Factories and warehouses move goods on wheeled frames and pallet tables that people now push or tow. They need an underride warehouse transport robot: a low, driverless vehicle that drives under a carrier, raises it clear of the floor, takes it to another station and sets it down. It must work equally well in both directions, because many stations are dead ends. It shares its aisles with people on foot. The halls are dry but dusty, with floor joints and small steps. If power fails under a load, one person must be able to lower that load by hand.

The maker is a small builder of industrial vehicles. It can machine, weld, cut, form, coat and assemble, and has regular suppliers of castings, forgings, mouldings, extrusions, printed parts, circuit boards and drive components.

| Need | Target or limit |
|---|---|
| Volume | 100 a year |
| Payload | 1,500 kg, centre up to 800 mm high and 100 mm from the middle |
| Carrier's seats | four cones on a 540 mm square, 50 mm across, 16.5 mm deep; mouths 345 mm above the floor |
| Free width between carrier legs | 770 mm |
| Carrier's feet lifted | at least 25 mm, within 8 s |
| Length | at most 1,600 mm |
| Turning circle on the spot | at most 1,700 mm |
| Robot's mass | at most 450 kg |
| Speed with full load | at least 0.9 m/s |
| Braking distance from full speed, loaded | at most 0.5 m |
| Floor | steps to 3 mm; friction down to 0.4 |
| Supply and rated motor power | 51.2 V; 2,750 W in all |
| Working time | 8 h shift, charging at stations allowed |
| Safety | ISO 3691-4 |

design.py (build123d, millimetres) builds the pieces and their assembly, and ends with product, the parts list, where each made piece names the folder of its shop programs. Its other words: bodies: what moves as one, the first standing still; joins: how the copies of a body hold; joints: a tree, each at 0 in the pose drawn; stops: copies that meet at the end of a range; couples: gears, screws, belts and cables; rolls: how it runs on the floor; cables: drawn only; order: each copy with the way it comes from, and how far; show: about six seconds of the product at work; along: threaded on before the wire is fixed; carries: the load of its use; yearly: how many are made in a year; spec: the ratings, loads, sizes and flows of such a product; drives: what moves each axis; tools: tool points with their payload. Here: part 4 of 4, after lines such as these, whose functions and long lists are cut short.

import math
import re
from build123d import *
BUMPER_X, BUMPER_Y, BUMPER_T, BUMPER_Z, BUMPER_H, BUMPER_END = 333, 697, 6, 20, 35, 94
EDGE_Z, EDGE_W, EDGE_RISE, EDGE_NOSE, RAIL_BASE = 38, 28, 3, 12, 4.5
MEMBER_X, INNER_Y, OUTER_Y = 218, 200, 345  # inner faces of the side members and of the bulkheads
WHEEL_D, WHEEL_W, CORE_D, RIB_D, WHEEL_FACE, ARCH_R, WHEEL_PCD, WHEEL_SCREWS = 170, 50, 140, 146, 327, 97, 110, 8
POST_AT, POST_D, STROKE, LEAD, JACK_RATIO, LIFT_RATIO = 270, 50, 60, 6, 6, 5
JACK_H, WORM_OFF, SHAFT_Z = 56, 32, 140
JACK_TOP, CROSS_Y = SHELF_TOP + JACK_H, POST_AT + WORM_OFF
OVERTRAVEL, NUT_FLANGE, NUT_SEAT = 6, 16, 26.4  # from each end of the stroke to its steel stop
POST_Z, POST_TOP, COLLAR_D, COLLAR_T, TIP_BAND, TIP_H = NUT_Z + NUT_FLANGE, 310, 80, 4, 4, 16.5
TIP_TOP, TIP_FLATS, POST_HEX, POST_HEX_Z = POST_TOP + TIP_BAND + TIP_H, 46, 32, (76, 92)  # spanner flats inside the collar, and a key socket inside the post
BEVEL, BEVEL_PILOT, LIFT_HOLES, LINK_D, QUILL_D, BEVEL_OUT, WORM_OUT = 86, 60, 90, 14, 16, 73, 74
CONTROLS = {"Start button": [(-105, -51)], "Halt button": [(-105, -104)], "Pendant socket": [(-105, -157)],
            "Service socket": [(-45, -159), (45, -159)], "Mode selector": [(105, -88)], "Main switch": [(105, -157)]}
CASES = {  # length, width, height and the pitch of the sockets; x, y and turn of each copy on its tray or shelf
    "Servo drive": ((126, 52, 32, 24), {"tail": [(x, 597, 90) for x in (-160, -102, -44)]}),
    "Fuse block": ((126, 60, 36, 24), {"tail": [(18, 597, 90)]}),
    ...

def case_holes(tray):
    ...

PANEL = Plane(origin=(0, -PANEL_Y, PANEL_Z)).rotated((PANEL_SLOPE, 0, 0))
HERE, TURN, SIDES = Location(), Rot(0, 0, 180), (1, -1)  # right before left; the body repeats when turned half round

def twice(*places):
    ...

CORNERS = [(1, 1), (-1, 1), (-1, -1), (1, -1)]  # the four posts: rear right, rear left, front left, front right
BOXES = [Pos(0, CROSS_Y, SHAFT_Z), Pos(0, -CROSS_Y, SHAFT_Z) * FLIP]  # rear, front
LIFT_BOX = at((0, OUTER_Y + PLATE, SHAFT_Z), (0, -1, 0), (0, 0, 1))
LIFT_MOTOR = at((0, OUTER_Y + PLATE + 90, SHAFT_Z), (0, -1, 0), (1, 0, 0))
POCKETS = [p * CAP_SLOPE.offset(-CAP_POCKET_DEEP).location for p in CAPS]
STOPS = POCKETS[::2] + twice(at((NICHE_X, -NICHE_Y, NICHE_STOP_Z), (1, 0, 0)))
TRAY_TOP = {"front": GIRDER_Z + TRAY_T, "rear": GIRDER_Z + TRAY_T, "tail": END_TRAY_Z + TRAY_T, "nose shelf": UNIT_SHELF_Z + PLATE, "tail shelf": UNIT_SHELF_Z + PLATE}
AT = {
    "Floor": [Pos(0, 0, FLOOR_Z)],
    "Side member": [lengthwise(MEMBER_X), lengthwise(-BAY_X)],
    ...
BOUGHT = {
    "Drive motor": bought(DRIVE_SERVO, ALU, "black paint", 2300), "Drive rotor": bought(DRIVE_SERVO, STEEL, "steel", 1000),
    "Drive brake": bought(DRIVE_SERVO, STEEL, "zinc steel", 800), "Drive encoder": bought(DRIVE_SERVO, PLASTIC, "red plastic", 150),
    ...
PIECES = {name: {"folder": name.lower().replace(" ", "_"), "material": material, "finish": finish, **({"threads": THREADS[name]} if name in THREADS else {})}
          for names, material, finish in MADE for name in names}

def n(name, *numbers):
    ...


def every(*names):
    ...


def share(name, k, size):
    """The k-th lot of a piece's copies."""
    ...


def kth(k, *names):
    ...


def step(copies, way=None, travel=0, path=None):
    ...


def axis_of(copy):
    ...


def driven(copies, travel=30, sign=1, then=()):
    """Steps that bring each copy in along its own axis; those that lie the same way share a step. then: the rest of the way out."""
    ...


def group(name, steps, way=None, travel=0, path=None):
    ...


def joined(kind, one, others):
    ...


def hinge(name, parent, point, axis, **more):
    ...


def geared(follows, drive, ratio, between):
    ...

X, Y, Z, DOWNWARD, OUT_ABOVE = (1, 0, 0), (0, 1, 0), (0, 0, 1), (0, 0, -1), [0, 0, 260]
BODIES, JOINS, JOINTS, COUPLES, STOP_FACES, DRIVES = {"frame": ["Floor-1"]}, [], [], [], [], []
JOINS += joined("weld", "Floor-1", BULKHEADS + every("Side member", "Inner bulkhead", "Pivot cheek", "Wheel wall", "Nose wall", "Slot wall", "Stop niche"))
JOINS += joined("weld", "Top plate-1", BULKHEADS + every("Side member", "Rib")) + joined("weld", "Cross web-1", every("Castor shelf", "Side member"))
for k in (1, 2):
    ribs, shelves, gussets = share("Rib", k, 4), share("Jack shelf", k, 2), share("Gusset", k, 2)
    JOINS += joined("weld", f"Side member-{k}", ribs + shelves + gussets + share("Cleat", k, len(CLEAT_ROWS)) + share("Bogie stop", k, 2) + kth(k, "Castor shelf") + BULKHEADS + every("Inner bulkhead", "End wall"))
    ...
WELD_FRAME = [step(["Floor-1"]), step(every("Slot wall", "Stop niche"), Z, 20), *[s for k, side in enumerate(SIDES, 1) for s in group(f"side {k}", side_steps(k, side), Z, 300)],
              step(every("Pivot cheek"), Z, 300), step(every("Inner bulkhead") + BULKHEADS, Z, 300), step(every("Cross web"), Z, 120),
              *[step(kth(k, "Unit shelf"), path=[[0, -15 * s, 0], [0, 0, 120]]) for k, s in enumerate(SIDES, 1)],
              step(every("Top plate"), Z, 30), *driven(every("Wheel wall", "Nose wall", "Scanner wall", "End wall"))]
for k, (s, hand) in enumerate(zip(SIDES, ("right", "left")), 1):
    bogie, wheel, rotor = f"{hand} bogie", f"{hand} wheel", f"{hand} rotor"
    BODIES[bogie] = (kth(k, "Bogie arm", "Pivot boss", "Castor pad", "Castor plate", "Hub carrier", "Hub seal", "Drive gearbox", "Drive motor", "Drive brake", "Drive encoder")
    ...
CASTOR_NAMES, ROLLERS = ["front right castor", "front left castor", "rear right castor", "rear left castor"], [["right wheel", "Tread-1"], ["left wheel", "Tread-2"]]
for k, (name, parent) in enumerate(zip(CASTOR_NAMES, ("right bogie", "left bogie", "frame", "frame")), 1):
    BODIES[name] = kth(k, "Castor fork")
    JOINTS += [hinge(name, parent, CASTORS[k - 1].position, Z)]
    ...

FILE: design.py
def bogie_steps(k, s):
    out, inward, seats = (s, 0, 0), (-s, 0, 0), list(zip(share("Bearing cup", k, 2), share("Bearing cone", k, 2)))
    hub = [step(kth(k, "Hub carrier")), step(list(seats[1]), out, 40), step(kth(k, "Hub seal"), out, 15)]
    drive = [step(kth(k, "Drive gearbox", "Drive output", "Drive input")), step(kth(k, "Drive motor", "Drive rotor", "Drive brake", "Drive encoder"), (0, -1, 0), 45),
             *driven(share("Motor screw", k, 4))]
    return [step(kth(k, "Bogie arm")), step(kth(k, "Pivot boss"), inward, 80), step(kth(k, "Castor pad"), DOWNWARD, 130), *driven(share("Pivot bush", k, 2) + share("Buffer", k, 2)),
            *group(f"hub {k}", hub, out, 20), *driven(share("Carrier screw", k, 4)), step(kth(k, "Hub shaft"), out, 110),
            step(kth(k, "Cone spacer"), inward, 95), step(list(seats[0]), inward, 70), step(kth(k, "Hub nut"), inward, 50),
            *group(f"drive {k}", drive, inward, 50), *driven(share("Gearbox screw", k, 4), 120), step(kth(k, "Hub cap"), out, 15),
            *group(f"wheel {k}", [step(kth(k, "Wheel core")), {"put": kth(k, "Tread"), "in_place": "poured"}], out, 60),
            *driven(share("Wheel screw", k, WHEEL_SCREWS)),
            step(kth(k, "Castor plate", "Castor fork") + share("Castor wheel", k, 2), DOWNWARD, 130), *driven(share("Castor screw", k, 4))]


# The lift: motor, 5:1, rear bevel box, main shaft, front bevel box, link shafts, 6:1 jacks, 6 mm lead; every shaft is keyed.
# A box's through shaft turns its left and right jack the same way. Both crown wheels lie on the right, so the front shaft turns against the rear one,
# as the front worms lie ahead of their screws and the rear ones behind: four jacks of one hand rise together.
def jack(k, *parts):
    """Parts of the k-th post's jack: version A at rear right and front left, B at the other two."""
    return [f"Jack {part}{'' if k % 2 else ' B'}-{(k + 1) // 2}" for part in parts]


BODIES["main shaft"] = every("Main shaft", "Bevel pinion", "Split coupling", "Shell screw") + share("Key", 5, 2) + ["Coupling-9", "Coupling shell-1"]
BODIES["lift rotor"], BODIES["lift output"], BODIES["spare pinion"] = ["Lift rotor-1", "Lift input-1"], ["Lift output-1", "Bevel quill-1"], ["Bevel quill-2"]
JOINTS += [hinge("main shaft", "frame", (0, CROSS_Y - BEVEL / 2, SHAFT_Z), Y), hinge("lift rotor", "frame", LIFT_MOTOR.position, Y),
           hinge("lift output", "frame", LIFT_BOX.position, Y), hinge("spare pinion", "frame", (0, 30 - OUTER_Y, SHAFT_Z), Y)]
JOINS += joined("press", "Main shaft-1", share("Key", 5, 2))
JOINS += joined("clamp", "Coupling-9", ["Main shaft-1", "Bevel pinion-1"]) + joined("clamp", "Split coupling-1", ["Main shaft-1", "Bevel pinion-2"])
for k, (box, cross) in enumerate(zip(BOXES, ("rear shaft", "front shaft")), 1):
    BODIES[cross] = kth(k, "Bevel shaft")
    JOINTS += [hinge(cross, "frame", box.position, X)]
for k, (sx, sy) in enumerate(CORNERS, 1):
    post, spindle, cross = "lift" if k == 1 else f"post {k}", f"jack screw {k}", "rear shaft" if sy > 0 else "front shaft"
    BODIES[post], BODIES[spindle] = kth(k, "Post", "Pin tip", "Guide key", "Guide screw") + jack(k, "nut"), jack(k, "screw")
    BODIES[cross] += kth(k, "Link shaft") + jack(k, "worm") + share("Coupling", k, 2) + share("Key", k, 2)
    inner, outer = share("Coupling", k, 2)
    JOINS += joined("clamp", inner, [BODIES[cross][0], f"Link shaft-{k}"]) + joined("clamp", outer, kth(k, "Link shaft") + jack(k, "worm"))
    JOINS += joined("press", f"Guide sleeve-{k}", share("Guide bush", k, 2)) + joined("press", f"Link shaft-{k}", share("Key", k, 2))
    JOINTS += [{"name": post, "type": "slide", "on": "frame", "moves": post, "at": [sx * POST_AT, sy * POST_AT, POST_TOP], "axis": list(Z),
                "range": [-OVERTRAVEL, STROKE + OVERTRAVEL], "holds_by": jack(k, "screw", "nut")},  # from stop to stop; the screw locks itself
               hinge(spindle, "frame", (sx * POST_AT, sy * POST_AT, JACK_TOP), Z)]
    if k == 1:
        COUPLES += [geared(spindle, post, -360 / LEAD, jack(k, "screw", "nut")), geared(cross, spindle, JACK_RATIO, jack(k, "worm", "screw")),
                    geared("lift output", cross, -1, kth(1, "Bevel quill", "Bevel shaft")), geared("lift rotor", "lift output", LIFT_RATIO, kth(1, "Lift input", "Lift output")),
                    geared("main shaft", cross, 1, kth(1, "Bevel pinion", "Bevel shaft")), geared("front shaft", "main shaft", -1, kth(2, "Bevel shaft", "Bevel pinion")),
                    geared("spare pinion", "front shaft", 1, kth(2, "Bevel quill", "Bevel shaft"))]
    else:
        COUPLES += [geared(spindle, cross, sy / JACK_RATIO, jack(k, "screw", "worm")), geared(post, spindle, -LEAD / 360, jack(k, "nut", "screw"))]
DRIVES += [{"joint": "lift", "by": ["Lift motor-1", "Lift rotor-1"], "rated": 16500, "peak": 33000, "speed": 10, "brake": True}]  # 2.39 N m x 30 x 2 pi / 6 mm x 0.22


def column_steps(k, sx):
    sleeve = [step(kth(k, "Guide sleeve")), step(share("Guide bush", k, 2)[:1], Z, 70), step(share("Guide bush", k, 2)[1:], Z, 35), step(kth(k, "Wiper"), Z, 10)]
    unit = [step(jack(k, "housing", "worm", "screw", "nut")), *driven(kth(k, "Guide key"), 25), *driven(kth(k, "Guide screw"))]
    (inner, outer), out = share("Coupling", k, 2), (sx, 0, 0)
    return [step([inner], out, 300), *group(f"link {k}", [step(kth(k, "Link shaft")), step(share("Key", k, 2), Z, 10)], out, 260), step([outer], out, 190), *group(f"jack {k}", unit, out, 150),
            *driven(share("Jack bolt", k, 4), 125), step(kth(k, "Post"), Z, 130), *group(f"sleeve {k}", sleeve, Z, 150), *driven(share("Sleeve screw", k, 4), 140), step(kth(k, "Pin tip"), Z, 25)]


def box_steps(k, s):
    return [step(kth(k, "Bevel box", "Bevel quill", "Bevel pinion", "Bevel shaft"), path=[[0, 0, 104], [0, -48 * s, 0], [0, 0, 130]]), *driven(share("Bevel screw", k, 4), 370)]


LIFT_STEPS = [*box_steps(1, 1), step(["Coupling-9"], path=[[0, -70, 0], OUT_ABOVE]),
              *group("main shaft", [step(every("Main shaft")), step(share("Key", 5, 2), Z, 10)], (0, -1, 0), 920), step(["Split coupling-1"], path=[[0, -30, 0], OUT_ABOVE]),
              *box_steps(2, -1), step(["Coupling shell-1"], Z, 170), *driven(every("Shell screw"), 180),
              *[s for k, (sx, sy) in enumerate(CORNERS, 1) for s in column_steps(k, sx)], *driven(every("Limit switch"), 40, -1),
              step(kth(1, "Lift gearbox", "Lift output", "Lift input"), path=[[0, 215, 0], [0, 0, 230]]), *driven(every("Lift screw")),
              step(kth(1, "Lift motor", "Lift rotor", "Lift brake", "Lift encoder"), path=[[0, 80, 0], [0, 0, 141], [0, 50, 0], [0, 0, 80]]), *driven(share("Motor screw", 3, 4), 270)]

# Covers, lights and controls
JOINS += [[f"Diffuser-{k}", cover, "glue"] for k, cover in enumerate(n("Fascia", 1, 1, 2, 2) + ["Scanner cover-2", "Fascia-1", "Scanner cover-1", "Fascia-2"], 1)]
JOINS += [[f"Corner diffuser-{k}", f"Corner cap-{k}", "glue"] for k in range(1, 5)] + joined("glue", "Top plate-1", every("Deck window", "Hood gasket"))
JOINS += [[c, f"Deck insert-{k}", "press"] for k in (1, 2) for c in share("Brass insert", k, 4)]  # melted in with a hot tip
JOINS += [[f"Hood washer-{k}", seat, "glue"] for k, seat in enumerate(["Top plate-1", "Fascia-1", "Top plate-1", "Fascia-2"], 1)] + joined("weld", "Tail hood-1", every("Drip plate"))
JOINS += joined("weld", "Panel carrier-1", every("Panel cheek")) + joined("weld", "Panel frame-1", every("Panel cheek"))
HALF_GROMMETS = [n("Grommet", 1, 3, 4), n("Grommet", 2, 5, 6)]
JOINS += [join for k, grommets in enumerate(HALF_GROMMETS, 1) for join in joined("snap", f"Bumper-{k}", grommets)]
JOINS += [[f"Port plug-{k}", f"Side panel-{k}", "snap"] for k in (1, 2)]
JOINS += [["Touch glass-1", "Touch panel-1", "glue"]] + joined("clamp", "Touch panel-1", every("Screen clamp"))  # the clips' own screws aren't drawn
JOINS += [[f"{kind} edge-{k}", f"{kind} rail-{k}", "snap"] for kind in ("End", "Side") for k in range(1, len(AT[kind + " rail"]) + 1)]


def cap_steps(k):
    pocket = Plane(POCKETS[k - 1]).z_dir
    fitting, nut = (kth((k + 1) // 2, "Stop body", "Stop head"), (k + 1) // 2) if k % 2 else (kth(k // 2, "Sounder"), 4 + k // 2)
    return [step(kth(k, "Corner cap")), *driven(kth(k, "Corner diffuser"), 10), *driven(kth(k, "Corner board"), 40, -1), *driven(share("Corner screw", k, 2)),
            step(fitting, pocket, 60), step(n("Ring nut", nut), -pocket, 80)]


def tray_steps(where, travel=20):
    units = [f"{name}-{k}" for name, (size, places) in CASES.items() for k, tray in enumerate([tray for tray, spots in places.items() for _ in spots], 1) if tray == where]
    screws = [f"Case screw-{k}" for k, tray in enumerate([tray for tray in TRAY_TOP for _ in case_holes(tray)], 1) if tray == where]
    return [step(units, Z, travel), step(screws, Z, 60 + travel)]


NORMAL = PANEL.z_dir
ORDER = [
    *WELD_FRAME,
    step(every("Charging contacts", "Floor reader", "Track sensor"), DOWNWARD, 45), *driven(every("Floor screw"), 15),
    *LIFT_STEPS,
    *driven(every("Light spacer"), 10, -1), *driven(share("Light board", 2, 4), 20, -1), *driven(share("Light screw", 2, 8), 15),
    *[step(copies, path=[[0, -75 * sy, 0], [-40 * sx, 0, 0], OUT_ABOVE]) for k, (sx, sy) in enumerate(reversed(CORNERS), 1) for copies in (kth(k, "Light board"), share("Light screw", k, 2))],
    *[step(kth(k, "Scanner", "Scanner hood"), path=[[0, -9 * s, 0], [-150 * s, 0, 0], [0, 0, 270]]) for k, s in enumerate(SIDES, 1)], *driven(every("Scanner screw"), 70),
    *driven(every("Depth camera", "Range sensor", "Spot lamp", "Tag reader"), 40, -1), *driven(every("Sensor screw", "Tag screw")),
    *[s for k in (3, 4) for s in (step(kth(k, "Stop body", "Stop head"), Plane(STOPS[k - 1]).z_dir, 70), step(n("Ring nut", k), path=[list(Plane(STOPS[k - 1]).z_dir * -36), [0, 0, -80]]))],
    step(every("Fan"), Z, 130), *driven(every("Fan screw"), 120), *tray_steps("nose shelf", 110), *tray_steps("tail shelf", 110),
    step(every("Antenna"), Z, 110), step(every("Antenna nut"), path=[[0, 0, -20], [0, -90, 0], OUT_ABOVE]),
    *[s for k, side in enumerate(SIDES, 1) for s in (*group(f"bogie {k}", bogie_steps(k, side), DOWNWARD, 230), *driven(kth(k, "Pivot pin"), 215), *driven(kth(k, "Keeper screw"), 180))],
    *[step(kth(k, "Castor plate", "Castor fork") + share("Castor wheel", k, 2), DOWNWARD, 170) for k in (3, 4)], *driven(n("Castor screw", *range(9, 17))),
    *group("front tray", [step(["Front tray-1"]), *tray_steps("front")], Z, 120),
    *group("rear tray", [step(["Rear tray-1"]), *tray_steps("rear"), step(every("Board spacer"), Z, 10), step(every("Distribution board"), Z, 10), *driven(every("Board screw"))], Z, 120),
    *group("power tray", [step(["Power tray-1"]), *tray_steps("tail")], Z, 120),
    *group("panel tub", [step(["Panel carrier-1"]), step(every("Panel cheek"), Z, 20), step(every("Panel frame"), Z, 80)], Z, 120),
    step(["Battery tray-1"], Z, 150), *driven(every("Tray screw")), step(every("Battery"), Z, 150), *driven(every("Battery screw")),
    step(["Bumper-1"], (0, -1, 0), 620), step(["Bumper-2"], Y, 620), *driven(every("Grommet"), 12), *driven(every("End rail", "Side rail")), *driven(every("Bumper screw")),
    *[step(kth(k, f"{kind} edge"), axis_of(f"{kind} rail-{k}"), 20) for kind in ("End", "Side") for k in range(1, len(AT[kind + " rail"]) + 1)],
    *[step(kth(k, name), way, 60) for k, s in enumerate(SIDES, 1) for name, way in (("Side panel", (s, 0, 0)), ("Band", (s, -s, 0)), ("Fascia", (s, -s, 0)), ("Scanner cover", (-s, -s, 0)))],
    *driven(every("Side screw", "Sunk screw", "Diffuser", "Port plug")),
    *[s for k in range(1, 5) for s in group(f"corner {k}", cap_steps(k), Z, 110)], *driven(every("Cap screw")),
    *group("panel", [step(every("Control panel")), step(every(*CONTROLS, "Status lamp"), NORMAL, 40), step(n("Ring nut", *range(7, len(AT["Ring nut"]) + 1)) + every("Lamp nut"), -NORMAL, 40),
                     step(["Touch panel-1", "Touch glass-1"], NORMAL, 40), step(n("Screen clamp", 1), path=[[6, 0, 0], list(NORMAL * -40)]),
                     step(n("Screen clamp", 2), path=[[-6, 0, 0], list(NORMAL * -40)])], NORMAL, 110), *driven(every("Panel screw")),
    step(every("Deck sensor", "Hood gasket"), Z, 40), *driven(every("Hood washer"), 20), step(["Nose hood-1"], Z, 130),
    *group("tail hood", [step(["Tail hood-1"]), step(every("Drip plate"), DOWNWARD, 120)], Z, 130), *driven(every("Hood screw")),
    *group("deck", [step(every("Deck")), *driven(every("Collar"), 20), *driven(every("Collar clip"), 15, -1)], Z, 40), *driven(every("Deck screw", "Large deck screw", "Deck window")),
    *group("hatch", [step(["Hatch-1"]), *[s for k in (1, 2) for s in group(f"reader {k}", [step(kth(k, "Deck insert")), *driven(share("Brass insert", k, 4), 10), step(kth(k, "Long reader"), DOWNWARD, 20),
                                                                                     *driven(share("Reader screw", k, 2))], DOWNWARD, 20)], *driven(every("Insert screw"))], Z, 50),
    *driven(every("Hatch screw")),
]

# Electrics and cables
# 48 V rail: battery 51.2 V 60 Ah, main fuse 80 A and two contactors in series on 16 mm2 to the fuse block; from there each of the three servo drives
#   (25 A, 60 A peak in the motor's leads) has its own 30 A fuse and its own pair of 6 mm2. Converter and precharge relay hang on the 10 A control fuse.
#   The charging contacts (40 A) reach the battery's own charging poles, dead until it sees a charger; the main switch wakes its protection board.
# 24 V rail: converter 240 W, 10 A, ahead of the contactors; the distribution board fuses it for safety controller, computer, network switch, the two I/O modules,
#   the drives' logic and encoders, and the brake module (3 x 12 W), and switches the lights. The wireless client is fed over Ethernet, the inertial sensor by the safety controller.
# Motors: drives 1, 2 and 3 feed the left, the right and the lift motor on 2.5 mm2; each encoder has a cable to its drive, each brake one to the brake module.
#   The wheels' encoders have a second, safe channel to the safety controller, which picks the scanners' fields by speed and direction, and by the turn on the spot.
# Each I/O module feeds and reads its half: scanner, camera, range sensors, station, track, load and code readers, lamps, sounder, stop buttons and safety edges;
#   the front one also the control panel and the touch panel (3 W), the rear one the fans, the floor reader and the lift's limit switches.
# A scanner stops the robot on the drives' ramp (SS1); then torque goes off and the brakes fall in at rest. A stop button or edge starts the same ramp,
#   and drops both contactors and the brakes after 0.9 s (1 m/s at 1.2 m/s2). The fields are never muted: under a carrier they narrow to the way between its legs.
#   The edges back them up beside the legs, where the safety controller holds 0.05 m/s: 2 mm to switch and 2.5 mm of run-on, in 7.5 mm of rubber.
# Rescue: with the mode selector at its third position, 24 V from outside at the pendant socket lifts the three brakes with the drives dead;
#   the robot can then be pushed, and the lift wound down from either flank: the plug comes out of the side panel, and 60 turns of an 8 mm key in the jack's worm lower all four posts.
# No lead lies over the battery, a tray's screw or a bogie's stop. The ties that hold the leads and the edging strip in the plates' windows aren't drawn
RED, BLUE, ORANGE, GREEN, SHEATH = "#b02020 rubber", "#2040a0 rubber", "#e07818 rubber", "#2f8f4a rubber", "black rubber"
POWER_LEADS = [  # diameter, sheath, the way from corner to corner, and the body that carries it after the bar
    (7, RED, "x157y193z278 y511 y523z285 y543 x130y571 y652 z236"),  # battery plus to the main fuse
    (7, BLUE, "x133y193z278 y376 x30 y493 y507z289 y549 z236"),  # battery minus to the minus bar
    (7, RED, "x82y652z236 z301 x148 y573 x92 z244"),  # main fuse to the first contactor
    (7, RED, "x68y549z244 z293 x124 z244"),  # first contactor to the second
    (7, RED, "x148y573z244 z301 y520 x30 y573 z236"),  # second contactor to the fuse block
    (5, RED, "x30y621z236 z289 x-148 z232"),  # 30 A fuse to the left drive
    (5, BLUE, "x30y597z236 z289 x-148 z232"),  # minus bar to the left drive
    (5, RED, "x30y645z236 z289 x-90 z232"),  # 30 A fuse to the right drive
    (5, BLUE, "x6y597z236 z281 x-90 z232"),  # minus bar to the right drive
    (5, RED, "x6y645z236 z281 x-32 z232"),  # 30 A fuse to the lift drive
    (5, BLUE, "x6y621z236 z281 x-32 z232"),  # minus bar to the lift drive
    (8.8, ORANGE, "x-148y549z232 z289 x-84 y348 z189 y239 y201z152 y60 x-104y-5 | x-78y-58 y-74 y-116z136 y-147", "left bogie"),  # left motor, with a bow of slack for the bogie
    (8.8, ORANGE, "x-90y549z232 z301 x-19 x23y508 x68 z185 y235 y201z152 y60 x52y-5 | x78y-58 y-74 y-116z136 y-147", "right bogie"),  # right motor, likewise
    (8.8, ORANGE, "x-32y549z232 z289 y503 x0y470 y420 z193 y459 y471z188 y500"),  # lift motor
    (6, RED, "x40y135z70 z145 y196 z261 y260 x73 x91z278 x124 y227 x109y211 y193"),  # charging plus
    (6, BLUE, "x-40y135z70 z145 y196 z186 x-12z215 z261 y252 x29 x47z278 x80 y218 x85y208 y193"),  # charging minus
    (4, RED, "x106y652z236 z285 y620 z266 y618z260 z230"),  # main fuse to the control fuse
    (4, RED, "x122y618z230 z285 y566 x104y547 y384 z240"),  # control fuse to the converter
    (4, BLUE, "x14y384z240 z293 y518 x6y527 y552 z273 y549z266 z236"),  # converter's return to the minus bar
    (6, SHEATH, "x74y384z240 z301 x128 z253 y315 y306z257 y276 x99 x91y279 x62 z219.5"),  # 24 V from the converter to the distribution board
    (3, RED, "x138y618z230 z269 x164 y599 x177y585 y569 z232"),  # control fuse to the precharge relay
    (3, RED, "x177y553z232 z277 x135 x114z297 x51 x30y573 x12 z272 x6z265 z236"),  # precharge relay to its own fuse in the fuse block
    (4, SHEATH, "x100y279z219.5 z260 y356 x-80 y540 z297 x-102 x-112y549 x-164 z275 x-172z266 z232"),  # 24 V for the drives' logic and encoders
    (4, SHEATH, "x120y279z219.5 z253 y364 z301 x-14 x-25y374 x-48 z274 x-50z268 z236"),  # 24 V for the brakes
    (4, SHEATH, "x-90y374z236 z285 x-124 z253 y196 z165 x-156 y-196 x-120 z130 | x-87", "left bogie"),  # left brake
    (4, SHEATH, "x-70y374z236 z269 y368z277 z301 x-20 z269 x116 y196 z153 y-162 y-171z161 y-196 z130 | x87", "right bogie"),  # right brake
    (4, SHEATH, "x-50y394z236 z281 y488 z185 y523 x-52y529 y548 x-33 x-27y550 x-9"),  # lift brake
    (3, SHEATH, "x-100y-648.8z228.1 y-644z214 y-556 x100 z236 y-579 y-583.2z249.5"),  # outside 24 V from the pendant socket to the mode selector
    (3, SHEATH, "x105y-578.4z251 y-574z238 y-559 y-541z221 y-531 x88y-513 y-472 z193 y-212 z157 y186 y195z165 y300 z277 y356 x-44 y394 x-70 z236"),  # from there to the brakes' release input
]
SIGNAL_LEADS = [
    (5, GREEN, "x-172y573z232 z281 y460 z189 x-120 y212 z149 y-176 y-200z126 y-226 | x-87", "left bogie"),  # left encoder to its drive
    (5, GREEN, "x-114y573z232 z281 y460 z189 y340 x-92y317 y212 x120 z149 y-176 y-200z126 y-226 | x87", "right bogie"),  # right encoder to its drive
    (5, GREEN, "x-56y573z232 z281 y508 x40 z182 y579 x9"),  # lift encoder to its drive
    (4, GREEN, "x-108y-228z229 z273 y-196 z157 y-228 x-69 x-63y-226 x-40 z126 | x-69", "left bogie"),  # left encoder to the safety controller
    (4, GREEN, "x-90y-228z229 z273 x-68 x-61y-232 x-40 z233 y-196 z113 y-228 x10 x24z126 x47 x53y-226 | x69", "right bogie"),  # right encoder to the safety controller
    (4, SHEATH, "x70y231z219.5 z249 y196 z226 x84z211 z157 y-196 z293 y-252 x-54 z270 y-246z262 z229"),  # supply and outputs of the safety controller
    (4, SHEATH, "x140y279z219.5 z249 y188 x208 y-188 x136 y-230 y-247z265 y-372 z301 x104 z281 x107z274 z240"),  # computer's supply
    (4, SHEATH, "x160y279z219.5 z253 y192 x208 z289 y-188 x-156 y-213 y-222z281 y-360 x-135 x-128z285 x-111 x-102y-368 x-80 z240"),  # network switch's supply
    (4, GREEN, "x-13y-396z240 z285 y-428 x-64 y-384 z240"),  # computer to the network switch
    (4, GREEN, "x6y243z225 z262 y248z270 z293 x-68 z237 y196 z153 y-212 z193 y-336 z253 y-368 x-32 z285 x-64 z240"),  # wireless client
    (3, SHEATH, "x6y267z225 z269 y316 x-160 y604 z245 x-268 z214 y625"),  # antenna
    (4, GREEN, "x-90y-282z229 z273 y-308 y-315z269 y-326 x-72y-345 y-368 z301 x-112 z240"),  # safety controller to the network switch
    (3, SHEATH, "x-7y-255z217 z281 x-25 x-35y-264 x-52 z266 x-54z261 z229"),  # inertial sensor
    (4, SHEATH, "x-162y-228z229 z262 x-168z270 z293 y-188 x-212 y188 x-148 y334 y347z281 y538 y551z293 y576 z273 y573z266 z232"),  # safe stop, safe torque off and bus to the left drive
    (4, SHEATH, "x-172y645z232 z289 x-116 z270 x-114z264 z232"),  # the same and the logic supply, on to the right drive
    (4, SHEATH, "x-114y621z232 z277 x-56 z232"),  # the same, on to the lift drive
    (3, SHEATH, "x-90y-246z229 z269 x-148 y-192 x-212 y192 x-116 y284 y290z273 y329 x-110y336 y356 z297 y380 z276 y374z269 z236"),  # safe outputs to the brake module
    (4, SHEATH, "x-144y-228z229 z273 y-192 z237 x-208 y188 x92 y348 z285 y549 z244"),  # the three coils, to the first contactor
    (3, SHEATH, "x68y573z244 z281 y596 x124 y573 z244"),  # second contactor's coil
    (3, SHEATH, "x148y549z244 z281 x165 x177y560 x200 y537 x177 z232"),  # precharge relay's coil
    (3, SHEATH, "x105y-648.8z228.1 y-644z214 y-420 x-96 z269 x-120 y-255 y-245z278 y-193"),  # main switch to the battery's control socket
    (5, SHEATH, "x110y231z219.5 z257 y224z267 z293 x200 y196 x212y183 y-196 x185 x175z301 x112 y-236 z270 y-228z260 z223"),  # front module's supply
    (4, SHEATH, "x-72y-246z229 z273 x40 z223"),  # front module's safety link
    (4, GREEN, "x-80y-384z240 z285 y-360 y-353z281 y-342 y-329z293 y-300 x22 x41y-282 x64 z271 x76z258 z223"),  # front module's Ethernet
    (5, SHEATH, "x148y231z219.5 z285 x100 x83z269 x4 x-12y246 x-40 z223"),  # rear module's supply
    (4, SHEATH, "x-126y-228z229 z273 y-188 x-208 y196 x-112 y228 z223"),  # rear module's safety link
    (4, GREEN, "x-96y-368z240 z285 y-400 x-160 y-362 y-353z277 y-192 x-212 y154 y163z285 y188 x-96 y223 x-94y229 y248 z265 y246z259 z223"),  # rear module's Ethernet
    (4, GREEN, "x0y-551.2z260.9 y-545z242 y-432 x-32 y-400 z285 x-64 z240"),  # touch panel's Ethernet
    (3, SHEATH, "x20y-551.2z260.9 y-545z242 y-490 x146 y-420 z277 y-270 x148y-264 y-246 z223"),  # touch panel's 24 V, from the front module
    (3, GREEN, "x-45y-650.7z227.5 y-646z214 y-560 x-72 z281 y-400 x-96 z240"),  # service socket
    (3, GREEN, "x45y-650.7z227.5 y-646z214 y-564 z253 x-80 z281 y-400 z240"),  # service socket
    (3, SHEATH, "x105y-551.7z272.3 y-547z259 y-376 x80 y-284 z285 x99 x104y-282 x120 z268 x130z257 z223"),  # status lamp
    (3, SHEATH, "x-105y-548z260.9 y-544z248 y-412 z277 y-244 x35 x40y-246 x56 z262 x58z257 z223"),  # start button
    (3, SHEATH, "x-105y-598.4z244.5 y-594z231 y-556 x-68 z281 y-244 x67 x72y-246 x88 z264 x94z257 z223"),  # halt button
    (3, SHEATH, "x-110y-648.8z228.1 y-644z214 y-416 x76 z257 y-335 y-314z277 y-248 z262 y-246z257 z223"),  # pendant socket
    (3, SHEATH, "x110y-583.2z249.5 y-579z236 y-416 z281 y-273 x112y-268 y-252 z264 y-246z257 z223"),  # mode selector
    (3, SHEATH, "x240y490z234 y468 z289 x96 y367 y358z281 y296 x-33 x-48y282 x-72 z261 x-76z255 z223"),  # fan
    (3, SHEATH, "x-240y490z234 y464 z289 x-187 x-178z281 x-156 y308 y302z285 y284 x-141 x-136y282 x-120 z268 x-130z257 z223"),  # fan
    (3, SHEATH, "x212.2y270z192 x-52 y308 z277 y275 x-58y268 y248 z262 y246z257 z223"),  # limit switch
    (3, SHEATH, "x212.2y270z236 x196 x186z231 x68 y244 z281 x-76 z262 y246z257 z223"),  # limit switch
    (3, SHEATH, "x-61y245z58 x-112 y196 z281 y240 z264 y246z257 z223"),  # floor reader
]
HALF_LEADS = [  # of the front half; the rear half has the same, turned half round
    (4, GREEN, "x0y-663z190 y-592 x68 y-348 z281 y-318 x58y-307 y-284 z262 y-282z256 z223"),  # depth camera
    (5, SHEATH, "x-216y-613z145 x-193y-590 x-112 y-545 y-518z176 y-410 x-140y-382 y-337 z293 x40 y-282 z223"),  # laser scanner
    (3, SHEATH, "x129y-665z184 y-576 x76 y-332 x116 z265 y-299 x130y-284 y-264 z223"),  # range sensor
    (3, SHEATH, "x-129y-665z184 y-576 x-76 y-320 z277 x88 y-287 x94y-280 y-260 z261 y-264z255 z223"),  # range sensor
    (3, SHEATH, "x0y-665z152 y-596 z185 x72 y-300 z269 x109 x128y-282 x148 z223"),  # spot lamp
    (3, SHEATH, "x20y-656z112 y-596 z177 x76 y-304 z269 x148 y-264 z223"),  # station reader
    (3, SHEATH, "x102.7y-678.4z136.6 y-612 x76 z173 y-300 z265 y-264 x112 z223"),  # right light chain
    (3, SHEATH, "x-102.7y-678.4z136.6 y-612 x-76 z173 y-316 z273 x76 y-264 z223"),  # left light chain
    (4, SHEATH, "x-265.6y-627.6z259.2 x-253y-615z251 y-592 z285 y-452 y-445z289 y-416 x-212 y-356 x42 x51z281 x76 y-326 x94y-307 y-284 z262 y-282z256 z223"),  # stop button on the corner
    (3, SHEATH, "x265.6y-627.6z259.2 x254y-616z252 x152 z281 y-299 x166y-284 y-264 z223"),  # sounder
    (4, SHEATH, "x268y-295z82 x244 y-376 x212 z193 y-284 z281 x193 x187y-282 x168 z262 x166z256 z223"),  # stop button on the side
    (3, SHEATH, "x20y-701.5z45 y-580 x44 z185 x68 y-300 z285 y-264 z268 x58z257 z223"),  # end safety edge
    (3, SHEATH, "x337.5y-118z45 x232 z265 x208 y-188 x168 y-207 x166y-212 y-228 z223"),  # side safety edge
    (3, SHEATH, "x-337.5y-550z45 x-311 y-425 x-288y-402 y-384 z113 x-212 y-276 z265 x9 x22y-264 x40 z223"),  # side safety edge
    (3, SHEATH, "x268y-80z274.5 z253 x208 y-188 x179 x166z265 x148 y-228 z223"),  # load sensor
    (3, SHEATH, "x-268y-80z274.5 z241 x-208 y-188 x76 z265 y-228 z223"),  # load sensor
    (3, SHEATH, "x-268y-216z274.5 z253 y-144 x-200 y-188 x61 x74z265 x92 y-207 x94y-212 y-228 z223"),  # load sensor
    (3, SHEATH, "x-59.7y-217z271 x-92 y-240 x-75 x-68z277 x97 x110y-228 x128 z262 x130z257 z223"),  # carrier code reader; left untied, so that the hatch can be lifted to unplug it
    (3, SHEATH, "x61y-300z58 x112 y-328 z277 y-284 z262 y-282z257 z223"),  # track sensor
    (3, SHEATH, "x182.6y-678.4z131.4 y-632 x212 z237 x244 z213 y-664 x259 x264z215 x275 x284.1y-672.9z220.5"),  # right front light to its corner
    (3, SHEATH, "x310.9y-646.1z220.5 x302y-637z215 y-544.2 z168 x292z157 z137.4 x316.4"),  # that corner to the side light
    (3, SHEATH, "x-182.6y-678.4z131.4 y-632 z176 x-212 z237 x-244 z213 y-664 x-259 x-264z215 x-275 x-284.1y-672.9z220.5"),  # left front light to its corner
    (3, SHEATH, "x-310.9y-646.1z220.5 x-302y-637z215 y-484 x-276 z192 y-465.4z173 z153 x-295 x-300z150.9 x-316.4"),  # that corner to the side light
]


def cable(d, finish, way, ends_on="frame", place=HERE):
    """Straight runs, each named by the coordinates that it changes, joined by bends of 3.5 diameters."""
    corners, bodies, now = [], [], {}
    for body, stretch in zip(("frame", ends_on), way.split("|")):
        for run in stretch.split():
            now.update((axis, float(value)) for axis, value in re.findall(r"([xyz])([-\d.]+)", run))
            corners.append((place * Pos(now["x"], now["y"], now["z"])).position)
            bodies.append(body)
    headings = [(b - a).normalized() for a, b in zip(corners, corners[1:])]
    points = [("frame", corners[0], headings[0])]
    for body, corner, u, v in zip(bodies[1:], corners[1:], headings, headings[1:]):
        half, radius = math.radians(u.get_angle(v)) / 2, 3.5 * d
        reach, rise = radius * math.tan(half), radius / math.cos(half) - radius
        bend = [(corner - u * reach, u), *[(corner + (v - u).normalized() * rise, (u + v).normalized())] * (half > 0.4), (corner + v * reach, v)]
        points += [(body, *p) for p in bend if min((p[0] - q).length for q in (points[-1][1], corners[-1])) > 0.8]
    points.append((ends_on, corners[-1], headings[-1]))
    return {"d": d, "finish": finish, "through": [[body, [round(c, 2) for c in spot], [round(c, 4) for c in heading]] for body, spot, heading in points]}


CABLES = [cable(*lead) for lead in POWER_LEADS + SIGNAL_LEADS] + [cable(*lead, place=place) for place in twice(HERE) for lead in HALF_LEADS]

product = {
    "name": "Underride transport robot, 1500 kg",
    "yearly": 100,
    "pieces": {**PIECES, **BOUGHT},
    "bodies": BODIES, "joins": JOINS, "joints": JOINTS, "couples": COUPLES, "stops": STOP_FACES, "drives": DRIVES,
    "rolls": {"along": [0, -1, 0], "wheels": ROLLERS},
    "tools": [{"on": f"Pin tip-{k}", "at": [sx * POST_AT, sy * POST_AT, TIP_TOP], "payload_kg": 375} for k, (sx, sy) in enumerate(CORNERS, 1)],
    "carries": [{"on": every("Pin tip"), "newtons": 14715}],
    "cables": CABLES,
    "order": ORDER,
    "show": [{"move": {"roll": 600}, "seconds": 1.5}, {"move": {"lift": STROKE}, "seconds": 1.5}, {"light": True, "seconds": 0.5},
             {"move": {"roll": 0}, "seconds": 1.5}, {"move": {"lift": 0}, "seconds": 1}],
    "spec": {"size": [2 * (BUMPER_Y + EDGE_NOSE), 2 * (BUMPER_X + EDGE_NOSE), TIP_TOP], "volts": 51.2, "watts": 2750, "run_hours": 8,
             "grams": 400000},
}
